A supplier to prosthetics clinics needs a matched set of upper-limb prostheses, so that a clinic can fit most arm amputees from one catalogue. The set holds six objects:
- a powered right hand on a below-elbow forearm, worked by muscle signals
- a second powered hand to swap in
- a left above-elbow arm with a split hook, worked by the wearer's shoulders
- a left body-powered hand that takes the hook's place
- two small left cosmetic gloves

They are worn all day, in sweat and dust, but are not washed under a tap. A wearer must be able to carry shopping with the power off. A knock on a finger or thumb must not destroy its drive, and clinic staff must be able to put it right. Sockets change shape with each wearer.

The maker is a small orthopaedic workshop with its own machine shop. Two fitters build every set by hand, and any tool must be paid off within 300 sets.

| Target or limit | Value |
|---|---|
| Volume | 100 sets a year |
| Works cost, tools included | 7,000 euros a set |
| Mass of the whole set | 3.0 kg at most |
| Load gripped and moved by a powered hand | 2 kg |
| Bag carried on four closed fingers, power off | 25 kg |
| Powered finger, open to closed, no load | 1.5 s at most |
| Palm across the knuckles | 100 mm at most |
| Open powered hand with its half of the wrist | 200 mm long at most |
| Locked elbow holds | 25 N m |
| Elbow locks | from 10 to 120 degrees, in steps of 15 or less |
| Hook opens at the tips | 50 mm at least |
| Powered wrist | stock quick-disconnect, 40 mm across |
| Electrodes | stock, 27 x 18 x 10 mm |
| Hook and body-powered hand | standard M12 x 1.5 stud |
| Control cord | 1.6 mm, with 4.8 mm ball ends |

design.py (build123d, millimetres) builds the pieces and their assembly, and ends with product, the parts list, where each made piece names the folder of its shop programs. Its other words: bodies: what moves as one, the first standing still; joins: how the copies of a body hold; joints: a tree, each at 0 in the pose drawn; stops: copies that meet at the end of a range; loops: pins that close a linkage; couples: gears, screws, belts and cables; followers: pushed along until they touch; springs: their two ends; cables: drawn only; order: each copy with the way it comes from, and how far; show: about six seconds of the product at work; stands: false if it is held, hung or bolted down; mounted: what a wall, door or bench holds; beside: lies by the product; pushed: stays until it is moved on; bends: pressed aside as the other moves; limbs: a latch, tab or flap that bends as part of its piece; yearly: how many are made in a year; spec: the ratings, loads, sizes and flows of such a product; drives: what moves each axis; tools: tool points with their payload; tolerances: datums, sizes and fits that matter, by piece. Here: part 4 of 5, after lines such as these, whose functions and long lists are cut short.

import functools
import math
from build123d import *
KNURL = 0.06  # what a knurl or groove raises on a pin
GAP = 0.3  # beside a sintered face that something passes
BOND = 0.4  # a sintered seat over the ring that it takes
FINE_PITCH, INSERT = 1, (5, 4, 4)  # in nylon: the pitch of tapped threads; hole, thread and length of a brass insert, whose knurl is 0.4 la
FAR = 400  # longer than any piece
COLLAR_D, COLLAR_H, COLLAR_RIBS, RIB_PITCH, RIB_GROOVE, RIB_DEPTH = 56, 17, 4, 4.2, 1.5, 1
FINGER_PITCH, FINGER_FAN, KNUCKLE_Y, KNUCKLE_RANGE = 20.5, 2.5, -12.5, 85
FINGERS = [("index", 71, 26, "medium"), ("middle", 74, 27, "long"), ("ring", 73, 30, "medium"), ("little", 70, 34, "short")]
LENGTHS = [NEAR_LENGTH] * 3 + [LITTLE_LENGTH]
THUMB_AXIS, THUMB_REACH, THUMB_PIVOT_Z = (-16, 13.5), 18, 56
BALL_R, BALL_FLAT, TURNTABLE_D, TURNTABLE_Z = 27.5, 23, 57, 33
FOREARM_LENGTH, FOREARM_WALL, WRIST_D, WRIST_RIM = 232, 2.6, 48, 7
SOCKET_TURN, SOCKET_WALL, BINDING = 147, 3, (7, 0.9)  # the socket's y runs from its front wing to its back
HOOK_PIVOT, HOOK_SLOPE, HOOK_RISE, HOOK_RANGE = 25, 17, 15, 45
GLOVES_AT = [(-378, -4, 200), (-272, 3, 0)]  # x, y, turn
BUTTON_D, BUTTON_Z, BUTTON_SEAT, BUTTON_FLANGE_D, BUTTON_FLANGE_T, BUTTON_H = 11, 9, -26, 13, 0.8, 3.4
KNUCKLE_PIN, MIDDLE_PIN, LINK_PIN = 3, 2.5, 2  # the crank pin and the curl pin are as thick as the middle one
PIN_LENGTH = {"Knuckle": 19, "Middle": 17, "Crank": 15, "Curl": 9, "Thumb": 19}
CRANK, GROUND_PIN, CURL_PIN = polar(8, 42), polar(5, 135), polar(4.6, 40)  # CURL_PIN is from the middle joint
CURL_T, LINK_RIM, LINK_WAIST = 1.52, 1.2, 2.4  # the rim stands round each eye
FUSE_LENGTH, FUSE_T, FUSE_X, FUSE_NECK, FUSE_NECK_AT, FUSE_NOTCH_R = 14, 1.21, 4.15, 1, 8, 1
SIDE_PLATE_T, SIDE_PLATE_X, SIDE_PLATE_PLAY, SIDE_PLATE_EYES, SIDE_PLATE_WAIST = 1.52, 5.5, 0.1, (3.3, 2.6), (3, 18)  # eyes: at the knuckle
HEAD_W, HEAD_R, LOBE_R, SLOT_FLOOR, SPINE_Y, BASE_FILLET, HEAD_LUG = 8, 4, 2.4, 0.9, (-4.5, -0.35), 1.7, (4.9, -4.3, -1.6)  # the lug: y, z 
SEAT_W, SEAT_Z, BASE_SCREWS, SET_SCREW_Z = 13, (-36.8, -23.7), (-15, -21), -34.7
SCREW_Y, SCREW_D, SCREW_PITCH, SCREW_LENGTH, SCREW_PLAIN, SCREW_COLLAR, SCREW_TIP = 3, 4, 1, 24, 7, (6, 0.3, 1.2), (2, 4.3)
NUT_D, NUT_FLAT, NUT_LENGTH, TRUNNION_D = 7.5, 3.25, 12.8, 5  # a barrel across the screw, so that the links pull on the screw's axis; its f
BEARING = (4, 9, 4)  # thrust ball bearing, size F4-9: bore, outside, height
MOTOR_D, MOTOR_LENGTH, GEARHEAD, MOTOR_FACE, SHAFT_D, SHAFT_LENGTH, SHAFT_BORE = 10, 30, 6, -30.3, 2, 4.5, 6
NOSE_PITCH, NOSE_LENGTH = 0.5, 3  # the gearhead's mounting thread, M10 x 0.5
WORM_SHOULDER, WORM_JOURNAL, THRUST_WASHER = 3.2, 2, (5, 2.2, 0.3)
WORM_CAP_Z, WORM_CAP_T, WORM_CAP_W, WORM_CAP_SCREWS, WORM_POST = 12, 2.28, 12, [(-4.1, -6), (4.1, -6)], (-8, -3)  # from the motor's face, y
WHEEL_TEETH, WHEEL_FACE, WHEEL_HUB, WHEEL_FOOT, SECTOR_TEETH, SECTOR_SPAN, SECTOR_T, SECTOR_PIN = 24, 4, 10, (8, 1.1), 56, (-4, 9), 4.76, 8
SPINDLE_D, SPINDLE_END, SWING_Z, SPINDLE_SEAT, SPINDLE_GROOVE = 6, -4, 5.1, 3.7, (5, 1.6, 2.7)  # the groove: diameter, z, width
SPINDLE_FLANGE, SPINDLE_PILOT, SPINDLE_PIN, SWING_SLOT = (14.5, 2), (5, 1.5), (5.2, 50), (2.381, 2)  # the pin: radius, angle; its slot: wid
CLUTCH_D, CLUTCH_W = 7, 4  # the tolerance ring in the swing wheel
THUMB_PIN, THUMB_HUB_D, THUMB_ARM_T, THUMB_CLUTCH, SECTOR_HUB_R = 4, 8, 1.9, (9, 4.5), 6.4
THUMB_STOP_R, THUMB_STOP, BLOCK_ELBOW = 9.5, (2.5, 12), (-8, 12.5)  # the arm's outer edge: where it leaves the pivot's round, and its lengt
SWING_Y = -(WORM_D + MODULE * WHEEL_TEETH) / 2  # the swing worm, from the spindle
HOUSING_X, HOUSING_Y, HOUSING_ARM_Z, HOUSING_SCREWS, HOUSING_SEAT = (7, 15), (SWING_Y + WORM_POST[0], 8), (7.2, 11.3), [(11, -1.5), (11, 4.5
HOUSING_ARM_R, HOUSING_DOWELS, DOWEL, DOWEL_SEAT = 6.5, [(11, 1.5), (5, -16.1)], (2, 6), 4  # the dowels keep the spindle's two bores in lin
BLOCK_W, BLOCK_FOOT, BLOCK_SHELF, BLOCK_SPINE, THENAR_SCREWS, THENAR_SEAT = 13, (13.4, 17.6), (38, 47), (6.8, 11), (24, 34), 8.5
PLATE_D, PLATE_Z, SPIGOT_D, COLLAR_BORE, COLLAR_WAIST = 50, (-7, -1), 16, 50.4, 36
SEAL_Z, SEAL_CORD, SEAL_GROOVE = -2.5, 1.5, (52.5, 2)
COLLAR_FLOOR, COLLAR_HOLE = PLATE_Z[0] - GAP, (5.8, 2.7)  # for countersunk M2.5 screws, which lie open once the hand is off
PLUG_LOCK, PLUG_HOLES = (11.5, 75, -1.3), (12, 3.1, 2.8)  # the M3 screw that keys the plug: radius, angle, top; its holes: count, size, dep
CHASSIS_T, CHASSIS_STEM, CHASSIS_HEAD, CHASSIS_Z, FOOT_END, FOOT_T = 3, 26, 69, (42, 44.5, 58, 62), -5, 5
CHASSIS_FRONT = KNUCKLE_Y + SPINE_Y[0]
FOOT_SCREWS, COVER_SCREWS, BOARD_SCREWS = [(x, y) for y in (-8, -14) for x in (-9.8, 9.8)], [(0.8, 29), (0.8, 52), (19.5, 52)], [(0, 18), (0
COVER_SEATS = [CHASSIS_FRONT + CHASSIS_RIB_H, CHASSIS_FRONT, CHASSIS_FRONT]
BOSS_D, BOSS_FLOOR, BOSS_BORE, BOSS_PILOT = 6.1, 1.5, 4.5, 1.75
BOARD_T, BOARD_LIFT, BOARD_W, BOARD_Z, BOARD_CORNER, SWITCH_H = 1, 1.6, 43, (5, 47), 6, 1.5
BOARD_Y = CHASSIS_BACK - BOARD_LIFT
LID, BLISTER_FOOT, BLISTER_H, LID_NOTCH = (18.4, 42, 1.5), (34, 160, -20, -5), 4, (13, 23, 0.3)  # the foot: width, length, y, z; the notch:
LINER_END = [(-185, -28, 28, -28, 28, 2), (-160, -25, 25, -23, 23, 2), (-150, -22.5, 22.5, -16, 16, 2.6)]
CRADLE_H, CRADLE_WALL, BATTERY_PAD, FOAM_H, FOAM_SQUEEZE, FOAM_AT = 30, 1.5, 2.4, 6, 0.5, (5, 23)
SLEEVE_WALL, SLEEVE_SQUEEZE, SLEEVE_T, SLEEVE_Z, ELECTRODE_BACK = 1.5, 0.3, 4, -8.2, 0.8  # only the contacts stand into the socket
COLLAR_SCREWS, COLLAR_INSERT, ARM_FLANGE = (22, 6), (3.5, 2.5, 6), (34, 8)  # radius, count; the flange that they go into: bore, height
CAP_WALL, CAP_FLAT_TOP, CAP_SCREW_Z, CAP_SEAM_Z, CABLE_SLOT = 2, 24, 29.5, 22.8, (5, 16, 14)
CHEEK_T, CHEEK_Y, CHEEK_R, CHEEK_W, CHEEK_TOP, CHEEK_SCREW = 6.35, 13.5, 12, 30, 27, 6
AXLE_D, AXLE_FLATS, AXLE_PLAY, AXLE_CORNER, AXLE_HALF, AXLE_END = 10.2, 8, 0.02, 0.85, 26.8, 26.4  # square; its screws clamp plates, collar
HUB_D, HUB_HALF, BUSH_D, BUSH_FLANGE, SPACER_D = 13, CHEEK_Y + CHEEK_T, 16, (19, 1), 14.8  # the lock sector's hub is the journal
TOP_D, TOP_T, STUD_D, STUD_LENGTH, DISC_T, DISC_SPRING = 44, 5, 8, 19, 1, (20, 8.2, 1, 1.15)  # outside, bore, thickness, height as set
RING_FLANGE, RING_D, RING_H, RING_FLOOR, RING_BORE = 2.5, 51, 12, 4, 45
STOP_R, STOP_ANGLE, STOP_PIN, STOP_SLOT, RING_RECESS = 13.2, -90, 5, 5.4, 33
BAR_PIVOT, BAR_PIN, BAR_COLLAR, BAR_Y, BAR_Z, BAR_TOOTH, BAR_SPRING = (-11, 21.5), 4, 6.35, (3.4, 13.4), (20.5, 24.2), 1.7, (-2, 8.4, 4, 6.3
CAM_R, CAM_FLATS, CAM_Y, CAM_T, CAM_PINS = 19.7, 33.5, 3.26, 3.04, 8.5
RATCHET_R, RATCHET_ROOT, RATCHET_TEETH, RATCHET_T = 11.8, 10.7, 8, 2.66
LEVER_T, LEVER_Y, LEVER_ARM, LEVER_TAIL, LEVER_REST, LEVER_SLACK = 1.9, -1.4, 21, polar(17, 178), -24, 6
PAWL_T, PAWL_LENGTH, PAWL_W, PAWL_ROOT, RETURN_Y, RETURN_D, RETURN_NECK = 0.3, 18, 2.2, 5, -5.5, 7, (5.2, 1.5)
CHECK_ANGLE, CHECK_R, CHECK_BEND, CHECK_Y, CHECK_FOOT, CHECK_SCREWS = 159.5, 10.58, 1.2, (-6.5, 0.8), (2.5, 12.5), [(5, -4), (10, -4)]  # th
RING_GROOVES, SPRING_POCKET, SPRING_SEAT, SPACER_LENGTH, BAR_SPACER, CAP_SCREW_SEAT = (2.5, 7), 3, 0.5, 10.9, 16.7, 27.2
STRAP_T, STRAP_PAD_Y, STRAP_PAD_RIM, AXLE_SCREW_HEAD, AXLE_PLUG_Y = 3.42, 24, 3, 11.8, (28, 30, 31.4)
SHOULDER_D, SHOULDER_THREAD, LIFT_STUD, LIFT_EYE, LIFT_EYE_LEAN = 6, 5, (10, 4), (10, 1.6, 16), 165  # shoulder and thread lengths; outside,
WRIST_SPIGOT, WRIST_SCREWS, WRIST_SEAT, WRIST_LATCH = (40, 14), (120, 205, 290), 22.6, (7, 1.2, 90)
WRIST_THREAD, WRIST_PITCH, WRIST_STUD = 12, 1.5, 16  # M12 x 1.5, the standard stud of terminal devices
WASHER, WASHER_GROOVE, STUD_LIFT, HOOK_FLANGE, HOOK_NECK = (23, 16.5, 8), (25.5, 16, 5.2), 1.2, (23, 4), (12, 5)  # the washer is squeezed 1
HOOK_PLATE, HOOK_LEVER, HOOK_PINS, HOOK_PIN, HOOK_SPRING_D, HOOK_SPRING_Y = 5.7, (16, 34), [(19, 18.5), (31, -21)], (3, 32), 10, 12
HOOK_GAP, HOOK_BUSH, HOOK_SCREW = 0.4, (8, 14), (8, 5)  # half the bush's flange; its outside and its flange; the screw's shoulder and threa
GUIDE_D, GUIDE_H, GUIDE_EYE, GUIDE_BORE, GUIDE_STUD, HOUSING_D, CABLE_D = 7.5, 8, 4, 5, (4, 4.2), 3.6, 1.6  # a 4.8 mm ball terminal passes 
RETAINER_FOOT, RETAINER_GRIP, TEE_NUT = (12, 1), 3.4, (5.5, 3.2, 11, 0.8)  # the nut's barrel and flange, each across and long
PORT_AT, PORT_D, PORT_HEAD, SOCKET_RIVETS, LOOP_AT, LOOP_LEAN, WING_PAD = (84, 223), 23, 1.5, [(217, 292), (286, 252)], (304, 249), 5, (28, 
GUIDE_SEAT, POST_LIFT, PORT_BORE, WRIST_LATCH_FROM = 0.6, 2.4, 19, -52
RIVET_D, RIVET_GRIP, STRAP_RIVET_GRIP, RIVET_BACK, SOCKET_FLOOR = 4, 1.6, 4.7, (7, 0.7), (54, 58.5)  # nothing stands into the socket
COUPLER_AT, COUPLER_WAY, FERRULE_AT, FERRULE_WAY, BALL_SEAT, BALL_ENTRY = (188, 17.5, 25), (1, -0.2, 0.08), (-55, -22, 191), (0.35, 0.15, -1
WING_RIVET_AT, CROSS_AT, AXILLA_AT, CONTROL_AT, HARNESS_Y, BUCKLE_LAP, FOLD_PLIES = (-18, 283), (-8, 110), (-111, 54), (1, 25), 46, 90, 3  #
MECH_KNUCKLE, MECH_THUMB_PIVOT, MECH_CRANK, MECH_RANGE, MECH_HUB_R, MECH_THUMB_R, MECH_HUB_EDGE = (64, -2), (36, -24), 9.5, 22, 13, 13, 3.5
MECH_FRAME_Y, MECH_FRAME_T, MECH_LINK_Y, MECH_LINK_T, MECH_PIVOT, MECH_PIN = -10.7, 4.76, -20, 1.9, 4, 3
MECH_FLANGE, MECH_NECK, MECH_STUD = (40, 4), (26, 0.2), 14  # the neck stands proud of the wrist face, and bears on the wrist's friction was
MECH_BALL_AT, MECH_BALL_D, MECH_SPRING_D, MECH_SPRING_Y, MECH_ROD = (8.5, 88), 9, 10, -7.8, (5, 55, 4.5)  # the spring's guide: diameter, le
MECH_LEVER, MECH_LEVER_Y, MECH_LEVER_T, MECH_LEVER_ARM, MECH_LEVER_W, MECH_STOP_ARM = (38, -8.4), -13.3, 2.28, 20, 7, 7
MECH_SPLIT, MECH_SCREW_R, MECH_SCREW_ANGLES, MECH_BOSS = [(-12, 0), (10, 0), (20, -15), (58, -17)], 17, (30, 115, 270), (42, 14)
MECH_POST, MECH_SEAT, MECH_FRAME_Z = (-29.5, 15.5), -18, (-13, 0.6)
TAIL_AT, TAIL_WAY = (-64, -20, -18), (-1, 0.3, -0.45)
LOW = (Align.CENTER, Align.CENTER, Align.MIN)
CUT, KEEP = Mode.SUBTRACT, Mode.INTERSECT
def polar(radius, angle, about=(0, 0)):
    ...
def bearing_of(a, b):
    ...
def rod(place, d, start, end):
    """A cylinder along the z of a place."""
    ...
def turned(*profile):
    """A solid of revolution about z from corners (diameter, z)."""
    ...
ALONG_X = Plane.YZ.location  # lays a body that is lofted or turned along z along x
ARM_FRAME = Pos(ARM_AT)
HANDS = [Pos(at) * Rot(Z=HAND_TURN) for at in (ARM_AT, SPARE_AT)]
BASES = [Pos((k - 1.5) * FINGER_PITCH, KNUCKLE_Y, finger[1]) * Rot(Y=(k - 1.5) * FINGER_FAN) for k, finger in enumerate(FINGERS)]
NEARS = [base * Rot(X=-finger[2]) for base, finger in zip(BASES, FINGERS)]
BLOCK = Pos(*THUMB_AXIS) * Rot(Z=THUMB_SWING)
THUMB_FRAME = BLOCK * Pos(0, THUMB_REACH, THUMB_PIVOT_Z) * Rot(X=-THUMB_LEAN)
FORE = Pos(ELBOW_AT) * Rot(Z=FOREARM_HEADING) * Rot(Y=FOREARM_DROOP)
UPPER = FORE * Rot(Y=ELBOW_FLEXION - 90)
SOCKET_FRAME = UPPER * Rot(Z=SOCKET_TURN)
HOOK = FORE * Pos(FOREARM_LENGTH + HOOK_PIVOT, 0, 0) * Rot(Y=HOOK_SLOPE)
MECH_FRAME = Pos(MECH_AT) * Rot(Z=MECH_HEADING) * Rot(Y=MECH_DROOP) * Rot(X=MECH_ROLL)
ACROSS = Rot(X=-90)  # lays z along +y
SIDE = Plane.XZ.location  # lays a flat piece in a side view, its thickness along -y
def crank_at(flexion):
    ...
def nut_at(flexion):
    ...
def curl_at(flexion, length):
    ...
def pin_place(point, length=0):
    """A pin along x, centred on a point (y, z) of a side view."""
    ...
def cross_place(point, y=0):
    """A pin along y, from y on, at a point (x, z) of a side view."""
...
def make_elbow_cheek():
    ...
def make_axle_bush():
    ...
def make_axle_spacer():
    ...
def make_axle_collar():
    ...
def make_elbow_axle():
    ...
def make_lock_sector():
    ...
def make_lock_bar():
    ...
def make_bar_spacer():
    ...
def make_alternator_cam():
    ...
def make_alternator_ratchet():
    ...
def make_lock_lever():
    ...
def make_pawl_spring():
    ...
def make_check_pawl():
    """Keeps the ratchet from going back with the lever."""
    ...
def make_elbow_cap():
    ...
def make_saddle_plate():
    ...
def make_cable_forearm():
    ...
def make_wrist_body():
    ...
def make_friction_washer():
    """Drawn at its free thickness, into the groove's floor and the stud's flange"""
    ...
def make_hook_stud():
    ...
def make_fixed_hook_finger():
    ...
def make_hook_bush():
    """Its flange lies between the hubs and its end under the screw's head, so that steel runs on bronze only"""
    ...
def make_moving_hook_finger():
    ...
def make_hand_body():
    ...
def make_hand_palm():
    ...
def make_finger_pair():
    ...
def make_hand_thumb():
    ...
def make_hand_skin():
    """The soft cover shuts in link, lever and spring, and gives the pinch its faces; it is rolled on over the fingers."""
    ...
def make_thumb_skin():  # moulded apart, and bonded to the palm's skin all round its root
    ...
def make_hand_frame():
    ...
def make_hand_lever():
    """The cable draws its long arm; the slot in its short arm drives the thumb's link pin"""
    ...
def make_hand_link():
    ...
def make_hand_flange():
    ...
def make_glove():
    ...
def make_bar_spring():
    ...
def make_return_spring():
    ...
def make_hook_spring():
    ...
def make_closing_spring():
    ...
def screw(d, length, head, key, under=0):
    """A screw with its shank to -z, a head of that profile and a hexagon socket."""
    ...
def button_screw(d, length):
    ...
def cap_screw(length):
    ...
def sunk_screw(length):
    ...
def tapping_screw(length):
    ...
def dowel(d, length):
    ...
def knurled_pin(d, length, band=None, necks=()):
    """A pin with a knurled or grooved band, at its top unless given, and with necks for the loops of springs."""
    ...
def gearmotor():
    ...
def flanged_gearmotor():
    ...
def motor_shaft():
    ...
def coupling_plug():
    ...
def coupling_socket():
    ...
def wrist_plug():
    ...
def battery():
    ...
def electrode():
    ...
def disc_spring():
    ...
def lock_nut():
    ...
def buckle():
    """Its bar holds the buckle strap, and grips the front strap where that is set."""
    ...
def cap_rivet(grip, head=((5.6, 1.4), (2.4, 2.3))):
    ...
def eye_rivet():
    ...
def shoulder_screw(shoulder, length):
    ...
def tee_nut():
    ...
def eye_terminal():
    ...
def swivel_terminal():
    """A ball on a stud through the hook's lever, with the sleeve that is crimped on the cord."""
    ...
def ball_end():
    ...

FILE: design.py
def ball_coupling():
    """The ball terminal of hook or hand drops in at the receiver's side, and the pull seats it; the two are drawn as one"""
    with BuildPart() as coupling:
        add(solid_of([(3, -13), (3, -7), (6.4, -5.5), (6.4, 4.5), (4.6, 6.5)], CABLE_D))
        add(turned((0, BALL_ENTRY - 2.5), (5, BALL_ENTRY - 2.5), (5, BALL_SEAT + 0.5), (3.2, BALL_SEAT + 1.7), (3.2, 7), (0, 7)), mode=CUT)
        add(rod(cross_place((0, BALL_ENTRY)), 4.9, 0, 5), mode=CUT)
        with Locations((0, 0, BALL_ENTRY)):
            Box(3.1, 5, 10, align=(Align.CENTER, Align.MIN, Align.MIN), mode=CUT)
        add(Pos(Z=BALL_SEAT) * Rot(X=180) * ball_end())
    return coupling.part


def link_place(a, b, thickness=0):
    return pin_place(a, thickness) * Rot(Z=bearing_of(a, b))


def in_hands(part, *places):
    return [hand * place * part for hand in HANDS for place in places or [Pos()]]


def finger_pins(name, d, point, frames, knurl=None):
    """Pins across these frames, with the knurl between two distances from the middle if that is given."""
    length = PIN_LENGTH[name]
    return in_hands(knurled_pin(d, length, knurl and [length / 2 + x for x in knurl]), *(frame * pin_place(point, length) for frame in frames))


FLEXIONS = [finger[2] for finger in FINGERS]
CURLS = [base * link_place(GROUND_PIN, curl_at(a, length), CURL_T) for base, a, length in zip(BASES, FLEXIONS, LENGTHS)]
SPINDLE = Pos(*THUMB_AXIS)
WRIST = FORE * WRIST_FACE
RING = UPPER * Pos(Z=TURNTABLE_Z)
GUIDES = [frame * post * Pos(Z=GUIDE_SEAT) for frame, posts in ((FORE, FOREARM_POSTS), (SOCKET_FRAME, SOCKET_POSTS)) for post in posts]
RETAINERS = [FORE * FOREARM_SEAT, *(SOCKET_FRAME * seat for seat in SOCKET_SEATS)]  # the hook's housing is held on either side of the elbow; the third holds the lift cord's
EYE_MOUTH = cross_place((0, GUIDE_EYE), -GUIDE_D / 2)
ANCHORS = [place * EYE_MOUTH for place in RETAINERS]  # each ferrule's flange looks to the elbow, so that the cord's pull seats it
LIFT_END = FORE * LIFT_SEAT * Pos(Z=LIFT_STUD[0] - LIFT_EYE[1] - GAP / 2) * Rot(Z=LIFT_EYE_LEAN)
HOOK_END = HOOK * cross_place(HOOK_LEVER, -HOOK_GAP) * Rot(Z=180 - HOOK_SLOPE)
COUPLER = FORE * Plane(COUPLER_AT, z_dir=COUPLER_WAY).location
FERRULE = SOCKET_FRAME * Plane(FERRULE_AT, z_dir=FERRULE_WAY).location
TAIL_END = MECH_FRAME * Plane(TAIL_AT, z_dir=TAIL_WAY).location

if __name__ == "__main__":
    far_medium, bearing_z = make_medium_far_segment(), Pos(Z=SCREW_COLLAR[2])
    cheek, bush, saddle, guide, hook_spring, glove = make_elbow_cheek(), make_axle_bush(), make_saddle_plate(), make_cable_guide(), make_hook_spring(), make_glove()
    lid, m3x8, retainer = make_electrode_lid(), button_screw(3, 8), make_cable_retainer()
    insert, collar_insert = (solid_of([(hole, -length), (hole, 0)], d) for hole, d, length in (INSERT, COLLAR_INSERT))
    plates = [[near * Pos(X=x) * ALONG_X for x in (SIDE_PLATE_X, -SIDE_PLATE_X - SIDE_PLATE_T)] for near in NEARS]
    (skirt, floor, top), hole = AXLE_PLUG_Y, AXLE_SCREW_HEAD + 2 * GAP
    axle_plug = turned((0, floor), (hole - 2, floor), (hole - 2, skirt), (hole - BOND, skirt), (hole + BOND, skirt + 0.6), (hole + BOND, top - 0.8), (hole / 2, top), (0, top))
    sleeve, electrode_pad, foam, axle_collar = make_electrode_sleeve(), make_electrode_pad(), make_battery_collar(), make_axle_collar()
    axle_screw = screw(5, 8, [(AXLE_SCREW_HEAD, 0), (AXLE_SCREW_HEAD, 1), (8.8, 1), (7.4, 2), (3.9, 2.75)], 3)
    port_plug = solid_of([(PORT_BORE - 1, -SOCKET_WALL), (PORT_BORE + 0.6, 0.6 - SOCKET_WALL), (PORT_BORE + 0.6, 0), (PORT_D, 0), (PORT_D, 0.8), (PORT_D - 3, PORT_HEAD)])
    ferrule = solid_of([(4.6, -7), (4.6, -1.2), (6.5, -1.2), (6.5, 0), (GUIDE_BORE + KNURL, 0), *eased(GUIDE_BORE + KNURL, 0, GUIDE_D, 0.3)[2:]], HOUSING_D)
    spring_pin = knurled_pin(*HOOK_PIN, *([HOOK_PIN[1] / 2 + side * y for side in (-1, 1)] for y in (HOOK_PLATE, HOOK_SPRING_Y)))
    coupler = solid_of([(3, -13), (3, -6), (5, -5), (5, 5), (3, 6), (3, 13)], CABLE_D)
    assembly = Compound(children=[
        ARM_FRAME * make_forearm_shell(),  # Forearm shell-1
        ARM_FRAME * make_inner_socket(),  # Inner socket-1
        *[ARM_FRAME * place * insert for place in LINER_INSERTS],  # Socket insert
        *[ARM_FRAME * place * button_screw(4, 6) for place in SOCKET_SCREWS],  # Socket screw
        *[ARM_FRAME * place * Pos(Z=BLISTER_H - LID[2]) * lid for place in LIDS],  # Electrode lid
        *[ARM_FRAME * place * Pos(Z=ELECTRODE_BACK) * electrode() for place in LIDS],  # Electrode
        *[ARM_FRAME * place * Pos(Z=(ELECTRODE_BACK + BLISTER_H - LID[2] - BATTERY_PAD) / 2) * electrode_pad for place in LIDS],  # Electrode pad
        *[ARM_FRAME * place * Pos(Z=SLEEVE_Z) * sleeve for place in LIDS],  # Electrode sleeve
        *[ARM_FRAME * Pos(Z=LINER_END[-1][0] + z) * foam for z in FOAM_AT],  # Battery collar
        ARM_FRAME * Pos(Z=LINER_END[-1][0]) * make_battery_pad(),  # Battery pad-1
        ARM_FRAME * Pos(Z=LINER_END[-1][0] + BATTERY_PAD) * battery(),  # Battery-1
        ARM_FRAME * POWER * solid_of([(10, -15), (10, -8), (12, -8), (12, 0), (18, 0), (18, 1.2), (15, 3), (10, 4.2), (4, 4.7)]),  # Power button-1
        ARM_FRAME * JACK * turned((0, -13), (6.5, -13), (6.5, -8), (8, -8), (8, 0), (10, 0), (10, 2), (5.6, 2), (5.6, -9), (2, -9), (2, 1), (0, 1)),  # Charging jack-1
        ARM_FRAME * JACK * turned((0, 1.5), (2.4, 1.5), (2.4, -3), (5.2, -3), (5.9, -2.4), (5.9, 2), (10, 2), (10, 2.6), (8.5, 3.2), (0, 3.2)),  # Jack cap-1
        *[HANDS[0] * place * Pos(Z=-COLLAR_H) * collar_insert for place in COLLAR_SEATS],  # Collar insert
        *[HANDS[0] * place * Pos(Z=COLLAR_FLOOR - 0.1) * screw(2.5, 16, [(5.6, 0)], 1.5, -1.55) for place in COLLAR_SEATS],  # Collar screw
        HANDS[0] * wrist_plug(),  # Wrist plug-1
        *in_hands(make_wrist_collar()),  # Wrist collar
        *in_hands(coupling_socket()),  # Disconnect socket
        *in_hands(coupling_plug()),  # Disconnect plug
        *in_hands(Torus((PLATE_D + SEAL_CORD) / 2, SEAL_CORD / 2), Pos(Z=SEAL_Z)),  # Wrist seal
        *in_hands(make_wrist_plate()),  # Wrist plate
        *in_hands(make_chassis()),  # Chassis
        *in_hands(screw(3, 10, [(5.5, 0), (5.5, 3)], 2.5), *(Pos(*at, PLATE_Z[1] + FOOT_T) for at in FOOT_SCREWS)),  # Foot screw
        *in_hands(screw(3, 8, [(2.6, 0)], 1.5, -0.2), Pos(*polar(*PLUG_LOCK[:2]), PLUG_LOCK[2])),  # Plug screw

        *in_hands(make_knuckle_base(), *BASES),  # Knuckle base
        *in_hands(button_screw(2.5, 6), *(base * Pos(0, SPINE_Y[0] - CHASSIS_T, z) * SIDE for base in BASES for z in BASE_SCREWS)),  # Base screw
        *in_hands(gearmotor(), *MOTORS[:4]),  # Gearmotor
        *in_hands(motor_shaft(), *(motor * Pos(Z=0.05 - GEARHEAD) for motor in MOTORS[:4])),  # Gearmotor shaft
        *in_hands(flanged_gearmotor(), *MOTORS[4:]),  # Thumb gearmotor
        *in_hands(motor_shaft(), *(motor * Pos(Z=0.05 - GEARHEAD) for motor in MOTORS[4:])),  # Thumb gearmotor shaft
        *in_hands(screw(2.5, 2.5, [(2.2, 0)], 1.3, -0.2), *(base * Pos(0, SCREW_Y - MOTOR_D / 2 - 2.5, SET_SCREW_Z) * SIDE for base in BASES),
                  SPINDLE * Pos(sum(HOUSING_X) / 2, SWING_Y - MOTOR_D / 2 - 2.5, SWING_Z) * SIDE,
                  BLOCK * Pos(0, -MOTOR_D / 2 - 2.5, sum(BLOCK_SHELF) / 2) * SIDE,
                  HUB_SCREW * Pos(Z=SPINDLE_GROOVE[0] / 2 + 2.5)),  # Set screw
        *in_hands(tube(BEARING[1], BEARING[0] + 0.2, BEARING[2] / 2), *(motor * bearing_z * Pos(Z=BEARING[2] / 2) for motor in MOTORS[:4])),  # Bearing outer ring
        *in_hands(tube(BEARING[1], BEARING[0], BEARING[2] / 2 - 0.05), *(motor * bearing_z for motor in MOTORS[:4])),  # Bearing inner ring
        *in_hands(make_lead_screw(), *MOTORS[:4]),  # Lead screw
        *in_hands(make_drive_nut(), *(base * pin_place(nut_at(a)) for base, a in zip(BASES, FLEXIONS))),  # Drive nut
        *in_hands(make_fuse_link(), *(base * Pos(X=x) * link_place(nut_at(a), crank_at(a)) for base, a in zip(BASES, FLEXIONS) for x in (FUSE_X, -FUSE_X - FUSE_T))),  # Fuse link
        *in_hands(make_coupling_link(), *CURLS[:3]),  # Coupling link
        *in_hands(make_little_coupling_link(), CURLS[3]),  # Little coupling link
        *in_hands(make_near_segment(), *NEARS[:3]),  # Near segment
        *in_hands(make_little_near_segment(), NEARS[3]),  # Little near segment
        *in_hands(make_finger_plate(), *(place for pair in plates[:3] for place in pair)),  # Finger plate
        *in_hands(make_little_finger_plate(), *plates[3]),  # Little finger plate
        *in_hands(far_medium, FARS[0], FARS[2]),  # Medium far segment
        *in_hands(make_long_far_segment(), FARS[1]),  # Long far segment
        *in_hands(make_short_far_segment(), FARS[3]),  # Short far segment
        *in_hands(make_finger_pad(), *TIPS),  # Finger pad
        *in_hands(make_knuckle_inlay(), *(near * Pos(Z=length) * HEX_PLACE for near, length in zip(NEARS, LENGTHS))),  # Knuckle inlay
        *in_hands(make_tip_inlay(), *(tip * NAIL_PLACE for tip in TIPS)),  # Tip inlay
        *finger_pins("Knuckle", KNUCKLE_PIN, (0, 0), NEARS),  # Knuckle pin
        *finger_pins("Middle", MIDDLE_PIN, (0, 0), [*FARS, THUMB_FRAME * Pos(Z=SECTOR_PIN)]),  # Middle pin
        *finger_pins("Crank", MIDDLE_PIN, CRANK, NEARS, (SIDE_PLATE_X, SIDE_PLATE_X + SIDE_PLATE_T)),  # Crank pin
        *finger_pins("Curl", MIDDLE_PIN, CURL_PIN, FARS),  # Curl pin
        *finger_pins("Thumb", THUMB_PIN, (0, 0), [THUMB_FRAME]),  # Thumb pin
        *in_hands(knurled_pin(LINK_PIN, HEAD_W), *(base * pin_place(GROUND_PIN, HEAD_W) for base in BASES), BLOCK * Pos(*polar(*SPINDLE_PIN), BLOCK_FOOT[1] - HEAD_W)),  # Link pin
        *in_hands(make_swing_housing(), SPINDLE),  # Swing housing
        *in_hands(dowel(*DOWEL), *(SPINDLE * Pos(*at, PLATE_Z[1] - DOWEL_SEAT) for at in HOUSING_DOWELS)),  # Housing dowel
        *in_hands(cap_screw(10), *(SPINDLE * Pos(*at, HOUSING_SEAT) for at in HOUSING_SCREWS)),  # Housing screw
        *in_hands(make_worm(), *MOTORS[4:]),  # Worm
        *in_hands(tube(*THRUST_WASHER), *MOTORS),  # Thrust washer
        *in_hands(make_worm_cap(), *WORM_CAPS),  # Worm cap
        *in_hands(cap_screw(6), *(cap * Pos(*at, WORM_CAP_T) for cap in WORM_CAPS for at in WORM_CAP_SCREWS)),  # Worm cap screw
        *in_hands(make_swing_wheel(), SPINDLE * Pos(Z=SWING_Z)),  # Swing wheel
        *in_hands(tube(CLUTCH_D + KNURL, SPINDLE_D - KNURL, CLUTCH_W), SPINDLE * Pos(Z=SWING_Z + WHEEL_FACE / 2 - CLUTCH_W)),  # Tolerance ring
        *in_hands(make_swing_spindle(), BLOCK),  # Swing spindle
        *in_hands(sunk_screw(8), BLOCK * Pos(Z=BLOCK_FOOT[1] - 0.1)),  # Spindle screw
        *in_hands(dowel(*THUMB_STOP), BLOCK * FLEXION_STOP * Pos(Z=-THUMB_STOP[1] / 2)),  # Thumb stop
        *in_hands(make_pivot_block(), BLOCK),  # Pivot block
        *in_hands(make_thenar_cover(), BLOCK),  # Thenar cover
        *in_hands(cap_screw(8), *(BLOCK * Pos(THENAR_SEAT, sum(BLOCK_SPINE) / 2, z) * ALONG_X for z in THENAR_SCREWS)),  # Thenar screw
        *in_hands(make_thumb_sector(), BLOCK * SECTOR),  # Thumb sector
        *in_hands(make_thumb_hub(), THUMB_FRAME * ALONG_X),  # Thumb hub
        *in_hands(tube(THUMB_CLUTCH[0] + KNURL, THUMB_HUB_D - KNURL, THUMB_CLUTCH[1]), THUMB_FRAME * pin_place((0, 0), THUMB_CLUTCH[1])),  # Thumb tolerance ring
        *in_hands(make_thumb(), THUMB_FRAME),  # Thumb
        *in_hands(make_thumb_pad(), THUMB_FRAME),  # Thumb pad
        *in_hands(make_control_board(), Pos(Y=BOARD_Y) * SIDE),  # Control board
        *in_hands(tube(4, 2.2, BOARD_LIFT), *(cross_place(at, BOARD_Y) for at in BOARD_SCREWS)),  # Board spacer
        *in_hands(cap_screw(5), *(Pos(x, BOARD_Y - BOARD_T, z) * SIDE for x, z in BOARD_SCREWS)),  # Board screw
        *in_hands(Box(5.1, 5.1, SWITCH_H, align=LOW), Pos(0, BOARD_Y - BOARD_T, BUTTON_Z) * SIDE),  # Mode switch
        *in_hands(make_mode_button(), Pos(0, BUTTON_SEAT, BUTTON_Z) * SIDE),  # Mode button
        *in_hands(make_back_cover()),  # Back cover
        *in_hands(make_palm_cover()),  # Palm cover
        *in_hands(tapping_screw(9.5), *(cross_place(at, CHASSIS_FRONT + BOSS_FLOOR) for at in COVER_SCREWS[1:])),  # Cover screw
        *in_hands(tapping_screw(16), cross_place(COVER_SCREWS[0], COVER_SEATS[0] + BOSS_FLOOR)),  # Long cover screw
        SOCKET_FRAME * make_upper_socket(),  # Upper socket-1
        *[SOCKET_FRAME * place * port_plug for place in PORTS],  # Port plug
        SOCKET_FRAME * RIVETS[0] * cap_rivet(RIVET_GRIP),  # Socket rivet-1
        SOCKET_FRAME * RIVETS[1] * eye_rivet(),  # Eye rivet-1
        SOCKET_FRAME * STRAP_RIVET * cap_rivet(STRAP_RIVET_GRIP),  # Strap rivet-1
        SOCKET_FRAME * LOOP * Pos(Y=-WING_PAD[1] / 2) * make_shoulder_loop(),  # Shoulder loop-1
        SOCKET_FRAME * STRAPS["Wing"] * make_wing_strap(),  # Wing strap-1
        SOCKET_FRAME * STRAPS["Suspension"] * make_suspension_strap(),  # Suspension strap-1
        SOCKET_FRAME * STRAPS["Front"] * make_front_strap(),  # Front strap-1
        SOCKET_FRAME * STRAPS["Buckle"] * make_buckle_strap(),  # Buckle strap-1
        SOCKET_FRAME * STRAPS["Axilla"] * make_axilla_strap(),  # Axilla strap-1
        SOCKET_FRAME * STRAPS["Back"] * make_back_strap(),  # Back strap-1
        SOCKET_FRAME * STRAPS["Hook"] * make_hook_strap(),  # Hook strap-1
        SOCKET_FRAME * STRAPS["Control"] * make_control_strap(),  # Control strap-1
        SOCKET_FRAME * STRAPS["Front"] * Pos(X=BUCKLE_LAP) * buckle(),  # Buckle-1
        *[place * insert for place in GUIDES],  # Guide insert
        *[place * guide for place in GUIDES],  # Cable guide
        GUIDES[-1] * EYE_MOUTH * tube(GUIDE_BORE, 2, GUIDE_D),  # Guide liner-1
        *[place * retainer for place in RETAINERS],  # Cable retainer
        *[place * Pos(Z=-RETAINER_GRIP) * tee_nut() for place in RETAINERS],  # Retainer nut
        *[place * ferrule for place in ANCHORS],  # Housing ferrule
        FERRULE * coupler,  # Cable coupler-1
        COUPLER * ball_coupling(),  # Ball coupling-1
        RING * make_turntable_ring(),  # Turntable ring-1
        RING * Pos(Z=-DISC_T) * make_friction_disc(),  # Friction disc-1
        RING * Pos(Z=RING_FLOOR) * tube(16, 8.4, 1.6),  # Turntable washer-1
        *[RING * Pos(Z=RING_FLOOR + 1.6 + DISC_SPRING[3]) * Rot(X=turn) * disc_spring() for turn in (180, 0)],  # Disc spring
        RING * Pos(Z=RING_FLOOR + 1.6 + 2 * DISC_SPRING[3]) * lock_nut(),  # Turntable nut-1
        UPPER * Pos(Z=CHEEK_TOP) * make_turntable_plate(),  # Turntable plate-1
        UPPER * Pos(*polar(STOP_R, STOP_ANGLE), CHEEK_TOP) * dowel(STOP_PIN, 10),  # Stop pin-1
        *[UPPER * Pos(x, y * (CHEEK_Y + CHEEK_T / 2), CHEEK_TOP + TOP_T - 0.1) * sunk_screw(10)
          for y in (-1, 1) for x in (-CHEEK_SCREW, CHEEK_SCREW)],  # Cheek screw
        *[UPPER * Pos(Y=y) * SIDE * cheek for y in (-CHEEK_Y, CHEEK_Y + CHEEK_T)],  # Elbow cheek
        *[UPPER * Pos(Y=way * CHEEK_Y) * Rot(X=-90 * way) * bush for way in (-1, 1)],  # Axle bush
        UPPER * Pos(Y=LEVER_Y - 0.1) * SIDE * make_axle_spacer(),  # Axle spacer-1
        UPPER * cross_place(BAR_PIVOT, -20) * dowel(BAR_PIN, 40),  # Bar pin-1
        UPPER * cross_place(BAR_PIVOT, 0.1 - CHEEK_Y) * make_bar_spacer(),  # Bar spacer-1
        UPPER * Pos(Y=BAR_Y[1]) * SIDE * make_lock_bar(),  # Lock bar-1
        UPPER * Pos(*BAR_SPRING[:2], BAR_Z[1] - SPRING_SEAT) * make_bar_spring(),  # Bar spring-1
        UPPER * Pos(Y=CAM_Y + CAM_T) * SIDE * make_alternator_cam(),  # Alternator cam-1
        UPPER * Pos(Y=CAM_Y) * SIDE * make_alternator_ratchet(),  # Alternator ratchet-1
        *[UPPER * cross_place((x, 0), CAM_Y - 2.5) * knurled_pin(LINK_PIN, 5, (0.5, 4.5)) for x in (-CAM_PINS, CAM_PINS)],  # Cam pin
        UPPER * LEVER * make_lock_lever(),  # Lock lever-1
        UPPER * LEVER * Plane((RATCHET_ROOT + PAWL_T, -PAWL_LENGTH, LEVER_T), x_dir=(0, 1, 0), z_dir=(-1, 0, 0)).location * make_pawl_spring(),  # Pawl spring-1
        UPPER * make_check_pawl(),  # Check pawl-1
        *[UPPER * Pos(*at, CHEEK_TOP - PAWL_T) * Rot(X=180) * cap_screw(4) for at in CHECK_SCREWS],  # Pawl screw
        UPPER * LEVER * Pos(*TAIL_HOLE) * knurled_pin(LINK_PIN, 8, (0.3, 4), [LEVER_Y + LEVER_T - RETURN_Y]),  # Tail pin-1
        UPPER * spring_place(RETURN_SPRING, RETURN_Y) * make_return_spring(),  # Return spring-1
        UPPER * make_elbow_cap(),  # Elbow cap-1
        *[UPPER * Rot(Z=turn) * Pos(CAP_SCREW_SEAT, 0, CAP_SCREW_Z) * ALONG_X * button_screw(2.5, 10) for turn in (0, 180)],  # Cap screw
        FORE * SIDE * make_elbow_axle(),  # Elbow axle-1
        FORE * SIDE * make_lock_sector(),  # Lock sector-1
        *[FORE * Pos(Y=way * HUB_HALF) * Rot(X=-90 * way) * axle_collar for way in (-1, 1)],  # Axle collar
        *[FORE * Pos(Y=y) * SIDE * saddle for y in (STRAP_T - AXLE_HALF, AXLE_HALF)],  # Saddle plate
        *[FORE * Pos(Y=way * AXLE_HALF) * Rot(X=-90 * way) * axle_screw for way in (-1, 1)],  # Axle screw
        *[FORE * Rot(X=-90 * way) * axle_plug for way in (-1, 1)],  # Axle plug
        FORE * make_cable_forearm(),  # Cable forearm-1
        FORE * LIFT_SEAT * shoulder_screw(*LIFT_STUD),  # Lift stud-1
        LIFT_END * eye_terminal(),  # Eye terminal-1
        WRIST * make_wrist_body(),  # Wrist body-1
        *[WRIST * place * Pos(Z=WRIST_SEAT) * m3x8 for place in WRIST_RADIALS],  # Wrist screw
        WRIST * Pos(Z=(STUD_LIFT - WASHER_GROOVE[2] - WASHER[2]) / 2) * make_friction_washer(),  # Friction washer-1
        WRIST * Pos(Z=STUD_LIFT) * make_hook_stud(),  # Hook stud-1
        HOOK * make_fixed_hook_finger(),  # Fixed hook finger-1
        HOOK * make_moving_hook_finger(),  # Moving hook finger-1
        HOOK * ACROSS * make_hook_bush(),  # Hook bush-1
        HOOK * cross_place((0, 0), -HOOK_GAP) * shoulder_screw(*HOOK_SCREW),  # Hook screw-1
        HOOK_END * swivel_terminal(),  # Swivel terminal-1
        *[HOOK * cross_place(at, -HOOK_PIN[1] / 2) * spring_pin for at in HOOK_PINS],  # Spring pin
        *[HOOK * spring_place(HOOK_SPRING, y) * hook_spring for y in (-HOOK_SPRING_Y, HOOK_SPRING_Y)],  # Hook spring
        MECH_FRAME * make_hand_body(),  # Hand body-1
        MECH_FRAME * make_hand_palm(),  # Hand palm-1
        MECH_FRAME * MECH_WRIST * make_hand_flange(),  # Hand flange-1
        *[MECH_FRAME * MECH_WRIST * Pos(*at, 0.1) * Rot(X=180) * sunk_screw(6) for at in MECH_SCREWS],  # Stud screw
        MECH_FRAME * Pos(*MECH_BOSS, MECH_SEAT) * Rot(X=180) * tapping_screw(9.5),  # Cover screw
        MECH_FRAME * Pos(Y=MECH_FRAME_Y + MECH_FRAME_T / 2) * SIDE * make_hand_frame(),  # Hand frame-1
        MECH_FRAME * Pos(Y=MECH_LINK_Y + MECH_LINK_T / 2) * SIDE * make_hand_link(),  # Hand link-1
        MECH_FRAME * make_finger_pair(),  # Finger pair-1
        MECH_FRAME * make_hand_thumb(),  # Hand thumb-1
        *[MECH_FRAME * Pos(x, y, z) * SIDE * knurled_pin(MECH_PIVOT, 24) for (x, z), y in ((MECH_KNUCKLE, 1), (MECH_THUMB_PIVOT, -5.5), (MECH_BALL, 1))],  # Digit pivot
        *[MECH_FRAME * Pos(x, MECH_LEVER_Y, z) * SIDE * knurled_pin(MECH_PIN, 16) for x, z in (MECH_FINGER_PIN, MECH_THUMB_PIN)],  # Hand pin
        MECH_FRAME * CABLE_LEVER * make_hand_lever(),  # Hand lever-1
        MECH_FRAME * CABLE_LEVER * Pos(Z=MECH_LEVER_T + 0.05) * Rot(X=180) * (knurled_pin(MECH_PIN, 7, (2.8, 6.6)) + rod(Pos(), 4.5, -0.6, 0)),  # Lever pin-1
        MECH_FRAME * cross_place(MECH_STOP, MECH_LEVER_Y - MECH_LEVER_T) * dowel(MECH_PIN, 8),  # Lever stop-1
        MECH_FRAME * CLOSING_SEAT * Pos(Z=-MECH_ROD[2]) * dowel(*MECH_ROD[:2]),  # Anchor pin-1
        MECH_FRAME * cross_place(MECH_BALL, MECH_SPRING_Y) * (Sphere(MECH_BALL_D / 2) - Cylinder(MECH_PIVOT / 2 + 0.05, FAR)),  # Spring ball-1
        MECH_FRAME * CLOSING_SEAT * make_closing_spring(),  # Closing spring-1
        MECH_FRAME * make_hand_skin(),  # Hand skin-1
        MECH_FRAME * make_thumb_skin(),  # Thumb skin-1
        TAIL_END * ball_end(),  # Ball end-1
        *[Pos(x, y) * Rot(Z=turn) * glove for x, y, turn in GLOVES_AT],  # Glove
    ])


# ---------------------------------------------------------------- The product
BLACK, GREY, SKIN, WHITE, WEBBING = "#111315 paint", "#6b707c rubber", "#d6a673 paint", "#ecece6 paint", "#dcdae2 fabric"
STAINLESS, FREE_STAINLESS, ALUMINIUM, BRONZE = "stainless steel 304", "stainless steel 303", "aluminium 6061-T6", "phosphor bronze"
MADE = [
    ("PA12", BLACK, "Forearm shell, Back cover, Palm cover, Thenar cover, Thumb, Near segment, Little near segment, Long far segment, Medium far segment, Short far segment"),
    ("PA12", "#2c2f31 paint", "Electrode lid"), ("PA12", "#4a4d59 plastic", "Inner socket"), ("PA12", WHITE, "Upper socket"),
    ("PA12", SKIN, "Elbow cap, Cable forearm"), ("PA12", "#bd9063 paint", "Hand body, Hand palm, Finger pair, Hand thumb"), ("silicone", "#bd9063 rubber", "Hand skin, Thumb skin"),
    ("rubber NBR", GREY, "Finger pad, Thumb pad"), ("rubber NBR", "black rubber", "Friction washer, Electrode sleeve"), ("phenolic laminate", "#6b4423 plastic", "Friction disc"), ("FR4", "green plastic", "Control board"),
    ("foam", "black rubber", "Battery pad, Battery collar, Electrode pad"), ("PVC", "#e2b089 plastic", "Glove"),
    ("fabric", WEBBING, "Suspension strap, Front strap, Buckle strap, Axilla strap, Back strap, Hook strap, Control strap"),
    ("fabric", WEBBING, "Shoulder loop, Wing strap"),  # elastic webbing
    (ALUMINIUM, "#1c1e20 paint", "Wrist collar"), (ALUMINIUM, SKIN, "Wrist body"), ("structural steel S355", "nickel", "Hand lever, Lock lever"),
    (ALUMINIUM, "aluminium", "Wrist plate, Mode button, Turntable ring, Elbow cheek"),
    ("aluminium 7075-T6", "aluminium", "Chassis, Knuckle base, Finger plate, Little finger plate, Pivot block, Swing housing, Turntable plate"), ("acetal (POM)", "white plastic", "Axle spacer"),
    (BRONZE, "bronze", "Drive nut, Swing wheel, Axle bush, Hook bush"), (BRONZE, "nickel", "Thumb sector, Worm cap"), ("brass C260", "brass", "Fuse link"),
    (FREE_STAINLESS, "stainless steel", "Cable guide, Cable retainer, Bar spacer, Axle collar"), ("alloy steel 42CrMo4", "nickel", "Lead screw, Worm, Swing spindle, Thumb hub, Elbow axle"),
    (STAINLESS, "stainless steel", "Coupling link, Little coupling link, Alternator cam, Alternator ratchet, Hook stud, Hand flange, Hand frame, Hand link"),
    (STAINLESS, "chrome", "Knuckle inlay, Tip inlay"), (STAINLESS, "polished stainless steel", "Fixed hook finger, Moving hook finger"),
    ("alloy steel 42CrMo4", "blackened steel", "Lock sector, Lock bar"), ("stainless spring steel 301", "stainless steel", "Pawl spring, Check pawl"),
    ("wear steel 450 HB", SKIN, "Saddle plate"), ("spring steel", "steel", "Bar spring, Return spring, Hook spring, Closing spring"),
]
GEARMOTOR, THUMB_GEARMOTOR = (f"DC gear motor 10 x 30, 25:1, 590 rpm, 7.4 V, 0.9 A and 86 mN m at stall, {nose} nose, knurled shaft, Hall encoder in the end cap"
                              for nose in ("M10 x 0.5", "flanged"))

# Rated and peak N m and degrees a second without load. Rated is what 0.3 A gives, and peak 0.73 A, through the screw or the worm (each 35% efficient).
# The thumb is swung before it grips; all six drives then hold their load by locking themselves.
RATINGS = {name: dict(zip(("rated", "peak", "speed"), values)) for name, values in (("knuckle", (0.46, 1.1, 77)), ("swing", (0.24, 0.58, 147)), ("flexion", (0.56, 1.35, 63)))}
PAYLOAD = 2  # kg that a hand grips and moves: half on the thumb, half on the four fingers
THRUST_BEARING = "thrust ball bearing 4x9x4, grooved, full complement of 12 balls, 1280 N static"
DISCONNECT = "quick-disconnect wrist coupling 40 with ball ring, detent brake and 4-way coaxial slip ring, 6 A"


def spot(frame, *point):
    return [round(v, 3) for v in (frame * Pos(*point or (0, 0, 0))).position]


def thread(male, d, pitch, start, end):
    return [{"male": male, "d": d, "pitch": pitch, "from": [0, 0, start], "to": [0, 0, end]}]


def unit(name, material, finish, grams, **more):
    return {"bought": name, "material": material, "finish": finish, "grams": grams, **more}


pieces = {name: {"folder": name.lower().replace(" ", "_"), "material": material, "finish": finish} for material, finish, names in MADE for name in names.split(", ")}
pieces.update({name: {"bought": size} for name, size in {
    "Socket screw": "ISO7380 M4x6", "Charging jack": "JACK 5.5x2.1", "Wrist seal": "ORING 50x1.5", "Foot screw": "ISO4762 M3x10", "Base screw": "ISO7380 M2.5x6",
    "Set screw": "ISO4026 M2.5x2.5", "Thrust washer": "NYLON M2", "Worm cap screw": "ISO4762 M2x6", "Plug screw": "ISO4026 M3x8", "Spindle screw": "ISO10642 M3x8",
    "Housing screw": "ISO4762 M2x10", "Thenar screw": "ISO4762 M2x8", "Board screw": "ISO4762 M2x5", "Cover screw": "TAPPING 2.2x9.5", "Long cover screw": "TAPPING 2.2x16",
    "Turntable washer": "ISO7089 M8", "Pawl screw": "ISO4762 M2x4", "Turntable nut": "ISO7040 M8", "Cheek screw": "ISO10642 M3x10",
    "Cap screw": "ISO7380 M2.5x10", "Wrist screw": "ISO7380 M3x8",
    "Stud screw": "ISO10642 M3x6", "Socket insert": "INSERT M4x4", "Guide insert": "INSERT M4x4", "Collar insert": "INSERT M2.5x6", "Collar screw": "ISO10642 M2.5x16"}.items()})
pieces.update({name: unit(f"case-hardened pin {size}, one end knurled, nickel-plated", "case-hardening steel 16MnCr5", "nickel", grams) for name, size, grams in (
    ("Knuckle pin", "3 x 19", 1), ("Middle pin", "2.5 x 17", 0.65), ("Crank pin", "2.5 x 15", 0.6), ("Curl pin", "2.5 x 9", 0.35), ("Link pin", "2 x 8", 0.2), ("Thumb pin", "4 x 19", 1.9),
    ("Digit pivot", "4 x 24", 2.3), ("Hand pin", "3 x 16", 0.9), ("Lever pin", "3 x 7 with flat head", 0.4))})
pieces.update({
    "Gearmotor": unit(GEARMOTOR, "steel", "nickel", 13, threads=thread(True, MOTOR_D, NOSE_PITCH, 0, -NOSE_LENGTH)), "Gearmotor shaft": unit(GEARMOTOR, "steel", "steel", 0.25),
    "Thumb gearmotor": unit(THUMB_GEARMOTOR, "steel", "nickel", 13), "Thumb gearmotor shaft": unit(THUMB_GEARMOTOR, "steel", "steel", 0.25),
    "Bearing outer ring": unit(THRUST_BEARING, "steel", "steel", 0.5), "Bearing inner ring": unit(THRUST_BEARING, "steel", "steel", 0.5),
    "Tolerance ring": unit("tolerance ring 6 x 7 x 4, slips at 0.9 N m", "stainless steel", "stainless steel", 0.1),
    "Thumb tolerance ring": unit("tolerance ring 8 x 9 x 4.5, slips at 1.8 N m", "stainless steel", "stainless steel", 0.15),
    "Housing dowel": unit("hardened dowel pin ISO 8734, 2 x 6", "stainless steel 420", "stainless steel", 0.15),
    "Wrist plug": unit("keyed 8-way plug, 2 mm pitch, 6 A", "plastic", "white plastic", 0.4),
    "Thumb stop": unit("hardened dowel pin ISO 8734, 2.5 x 12", "stainless steel 420", "stainless steel", 0.5),
    "Disconnect socket": unit(DISCONNECT, "stainless steel", "stainless steel", 32),
    "Disconnect plug": unit(DISCONNECT, "stainless steel", "stainless steel", 28, threads=thread(True, SPIGOT_D, 1, *PLATE_Z)),
    "Electrode": unit("myoelectric electrode 27 x 18 x 10, 5 to 19 V, 1 mA", "ABS", "grey plastic", 4.4),
    "Battery": unit("lithium-ion battery pack 7.4 V 1.4 Ah 6 A with protection board, fuse, thermistor, keyed plug, and its own charge controller behind a blocking diode",
                    "plastic", "blue plastic", 70),
    "Jack cap": unit("push-in rubber cap for a 5.6 mm bore", "rubber EPDM", "black rubber", 0.2),
    "Power button": unit("latching push switch M12, domed, 12 V 6 A", "plastic", "black plastic", 5, threads=thread(True, 12, 1, 0, -8)),
    "Mode switch": unit("tactile switch 5.1 x 5.1 x 1.5, 12 V 50 mA", "plastic", "black plastic", 0.1),
    "Board spacer": unit("spacer M2, 4 x 1.6", "brass", "brass", 0.1),
    "Port plug": unit("push-in rubber plug for a 19 mm hole", "rubber EPDM", "black rubber", 1.8),
    "Axle plug": unit("push-in cap for a 12.4 mm hole", "TPE", "#d6a673 rubber", 0.2),
    "Eye rivet": unit("flat-backed cap rivet with a 2 mm eye in its head, grip 1.6", "stainless steel", "stainless steel", 0.9, set=True),
    "Socket rivet": unit("flat-backed cap rivet, 7 mm caps, grip 1.6", "stainless steel", "stainless steel", 0.5, set=True),
    "Strap rivet": unit("flat-backed cap rivet, 7 mm caps, grip 4.7", "stainless steel", "stainless steel", 0.7, set=True),
    "Tail pin": unit("grooved pin with neck DIN 1469, 2 x 8", "steel", "steel", 0.2), "Cam pin": unit("grooved pin DIN 1473, 2 x 5", "steel", "steel", 0.1),
    "Stop pin": unit("hardened dowel pin ISO 8734, 5 x 10", "bearing steel 100Cr6", "steel", 1.5), "Bar pin": unit("hardened dowel pin ISO 8734, 4 x 40", "bearing steel 100Cr6", "steel", 3.9),
    "Spring pin": unit("hardened centre-grooved pin with two necks, 3 x 32", "stainless steel 420", "stainless steel", 1.7),
    "Anchor pin": unit("hardened dowel pin ISO 8734, 5 x 55", "stainless steel 420", "stainless steel", 8.3),
    "Spring ball": unit("drilled ball 9, bore 4.1", "bearing steel 100Cr6", "steel", 2.1),
    "Lever stop": unit("hardened dowel pin ISO 8734, 3 x 8", "bearing steel 100Cr6", "steel", 0.4),
    "Disc spring": unit("disc spring DIN 2093, 20 x 8.2 x 1, 1.55 high, set to 1300 N", "spring steel", "blackened steel", 2),
    "Axle screw": unit("flanged button head screw ISO 7380-2, M5 x 8", "stainless steel", "stainless steel", 2.4, threads=thread(True, 5, 0.8, 0, -8)),
    "Guide liner": unit("nylon tube 5 x 2", "PA6", "white plastic", 0.1),
    "Buckle": unit("webbing slider clip 20 with gripping bar", "steel", "blackened steel", 4),
    "Cable coupler": unit("crimped cable coupler for 1.6 mm cable", "stainless steel", "stainless steel", 2),
    "Housing ferrule": unit("crimped flanged ferrule 5, knurled, for 3.6 mm cable housing", "stainless steel", "stainless steel", 1.1),
    "Ball coupling": unit("slotted receiver with its ball terminal 4.8, each crimped on 1.6 mm cable", "stainless steel", "stainless steel", 1.9),
    "Ball end": unit("crimped ball terminal 4.8 for 1.6 mm cable", "stainless steel", "stainless steel", 0.6),
    "Eye terminal": unit("crimped eye terminal 6 for 1.6 mm cable", "brass", "nickel", 1.1),
    "Swivel terminal": unit("crimped swivel terminal for 1.6 mm cable, with a 2.4 rivet stud", "brass", "nickel", 1.9, set=True),
    "Retainer nut": unit("flanged sleeve nut M4, barrel 5.5 x 3.2, flange 11", "brass", "nickel", 0.9, threads=thread(False, GUIDE_STUD[0], 0.7, -TEE_NUT[3], TEE_NUT[1])),
    **{name: unit(f"hardened low-head shoulder screw {SHOULDER_D} x {shoulder}, M{SHOULDER_THREAD} x {length}", "stainless steel 420", "stainless steel", grams,
                  threads=thread(True, SHOULDER_THREAD, 0.8, 0, -length)) for name, (shoulder, length), grams in (("Hook screw", HOOK_SCREW, 3.7), ("Lift stud", LIFT_STUD, 4))},
})
pieces["Pawl spring"]["flexible"] = pieces["Check pawl"]["flexible"] = True
for name in ("Socket screw", "Wrist screw"):
    pieces[name]["finish"] = "stainless steel"
pieces["Lead screw"]["threads"] = thread(True, SCREW_D, SCREW_PITCH, SCREW_PLAIN, SCREW_LENGTH)
pieces["Drive nut"]["threads"] = [{"male": False, "d": SCREW_D, "pitch": SCREW_PITCH, "from": [0, -NUT_D / 2, 0], "to": [0, NUT_D / 2, 0]}]
pieces["Hook stud"]["threads"] = thread(True, WRIST_THREAD, WRIST_PITCH, -WRIST_STUD, -2.5)
pieces["Hand flange"]["threads"] = thread(True, WRIST_THREAD, WRIST_PITCH, -MECH_STUD, -MECH_NECK[1] - 2)
pieces["Wrist body"]["threads"] = thread(False, WRIST_THREAD, WRIST_PITCH, -WRIST_RIM - WRIST_SPIGOT[1], 0)

X, Y, Z = Vector(1, 0, 0), Vector(0, 1, 0), Vector(0, 0, 1)
STILL = "sockets"
bodies, joins, joints, loops, couples, drives, tools, stops, cables, order = {STILL: []}, [], [], [], [], [], [], [], [], []


def way(frame, direction):
    return [round(v, 5) for v in ((frame * Pos(Vector(direction))).position - frame.position).normalized()]


def put(copies, frame=None, direction=Z, travel=30):
    step = {"put": [copies] if isinstance(copies, str) else list(copies)}
    return step if frame is None else {**step, "from": way(frame, direction), "travel": travel}


def group(name, steps, *coming):
    return [{"group": name, "steps": steps}, put("@" + name, *coming)]


def joint(name, on, moves, copies, frame, axis, span=None, kind="hinge", **more):
    bodies[moves] = copies
    joints.append({"name": name, "type": kind, "on": on, "moves": moves, "at": spot(frame), "axis": way(frame, axis), **({"range": list(span)} if span else {}), **more})


def cable(d, finish, *points):
    cables.append({"d": d, "finish": finish, "through": [[body, spot(frame, *at), way(frame, heading)] for body, frame, at, heading in points]})


def numbers(name, *counts):
    return [f"{name}-{n}" for n in counts]


def fasten(how, first, *others):
    joins.extend([first, other, how] for other in others)


def powered_finger(h, k, tag):
    """Lists one finger's joints and joins, and gives what stays on the palm and the steps that build it."""
    name, _, flexion, size = FINGERS[k]
    name, palm, n = tag + name, tag + "palm", 4 * h + k + 1
    base, near, far, tip = (HANDS[h] * frames[k] for frames in (BASES, NEARS, FARS, TIPS))
    block, nut, pad, lead, inner, outer, knuckle_pin, crank_pin, curl_pin, hex_inlay, nail = (f"{piece}-{n}" for piece in (
        "Knuckle base", "Drive nut", "Finger pad", "Lead screw", "Bearing inner ring", "Bearing outer ring",
        "Knuckle pin", "Crank pin", "Curl pin", "Knuckle inlay", "Tip inlay"))
    link, segment = (f"Little {piece.lower()}-{h + 1}" if k == 3 else f"{piece}-{n - h}" for piece in ("Coupling link", "Near segment"))
    plates = numbers("Little finger plate", 2 * h + 1, 2 * h + 2) if k == 3 else numbers("Finger plate", 2 * (n - h) - 1, 2 * (n - h))
    motor, shaft, washer = f"Gearmotor-{n}", f"Gearmotor shaft-{n}", f"Thrust washer-{n + 2 * h}"
    ground_pin, middle_pin, set_screw = f"Link pin-{n + h}", f"Middle pin-{n + h}", f"Set screw-{n + 3 * h}"
    end = f"{size.title()} far segment-{2 * h + k // 2 + 1 if size == 'medium' else h + 1}"
    screws, fuses = (numbers(piece, 2 * n - 1, 2 * n) for piece in ("Base screw", "Fuse link"))
    stroke = [round(nut_at(flexion)[1] - nut_at(a)[1], 2) for a in (0, KNUCKLE_RANGE)]

    joint(name + " knuckle", palm, name + " near", [segment, *plates, hex_inlay, knuckle_pin, crank_pin, middle_pin], base, -X, (-flexion, KNUCKLE_RANGE - flexion))
    joint(name + " middle joint", name + " near", name + " far", [end, pad, nail, curl_pin], far, -X)
    joint(name + " link pivot", palm, name + " link", [link], base * Pos(0, *GROUND_PIN), -X)
    joint(name + " stroke", palm, name + " nut", [nut], base * Pos(0, SCREW_Y, nut_at(flexion)[1]), -Z, stroke, "slide")
    joint(name + " screw", palm, name + " rotor", [lead, shaft, inner], HANDS[h] * MOTORS[k], Z)
    loops.append({"between": [name + " link", name + " far"], "at": spot(base, 0, *curl_at(flexion, LENGTHS[k])), "axis": way(base, X)})
    joint(name + " fuse pivot", name + " nut", name + " fuse", fuses, base * Pos(FUSE_X + FUSE_T / 2, *nut_at(flexion)), -X)
    loops.append({"between": [name + " fuse", name + " near"], "at": spot(base, FUSE_X + FUSE_T / 2, *crank_at(flexion)), "axis": way(base, X)})
    couples.append({"follows": name + " screw", "drive": name + " stroke", "ratio": 360 / SCREW_PITCH, "between": [lead, nut]})
    drives.append({"joint": name + " knuckle", "by": [motor, shaft], **RATINGS["knuckle"]})
    stops.append({"joint": name + " knuckle", "at": -flexion, "between": [segment, block]})
    tools.append({"on": pad, "at": spot(tip), "payload_kg": PAYLOAD / 2 / len(FINGERS)})
    fasten("press", segment, knuckle_pin, middle_pin)
    for plate in plates:
        fasten("press", plate, knuckle_pin, crank_pin, middle_pin)
    fasten("press", block, ground_pin)
    fasten("press", lead, shaft)
    fasten("glue", lead, inner)  # retaining compound, on both washers of the bearing
    fasten("glue", block, outer)
    fasten("press", end, curl_pin)
    fasten("glue", end, pad, nail)
    fasten("glue", segment, hex_inlay)
    along_link = Vector(0, *curl_at(flexion, LENGTHS[k])) - Vector(0, *GROUND_PIN)
    drive = [put([motor, shaft]), put(washer, base, Z, 8), put(lead, base, Z, 8), put([outer, inner], base, Z, 30)]
    steps = [put(block), put(nut, base, Y, 15), *group(name + " drive", drive, base, -Z, 38), put(set_screw, base, -Y, 6), put(fuses[0], base, X, 5), put(fuses[1], base, -X, 5),
             *group(name + " near segment", [put(segment), put(hex_inlay, near * HEX_PLACE, Z, 5), put(plates, near, -Z, 60)], base, Z, 25), put([knuckle_pin, crank_pin], base, X, 22),
             *group(name + " far segment", [put(end), put(nail, tip * NAIL_PLACE, Z, 5), put(pad, tip, Z, 20), put(link, base, -along_link, 12), put(curl_pin, base, X, 15)],
                    base, along_link, 60), put([ground_pin, middle_pin], base, X, 22)]
    return [block, motor, washer, outer, set_screw, ground_pin, *screws], [*group(name + " finger", steps, base, Z, 140), put(screws, base, -Y, 10)]
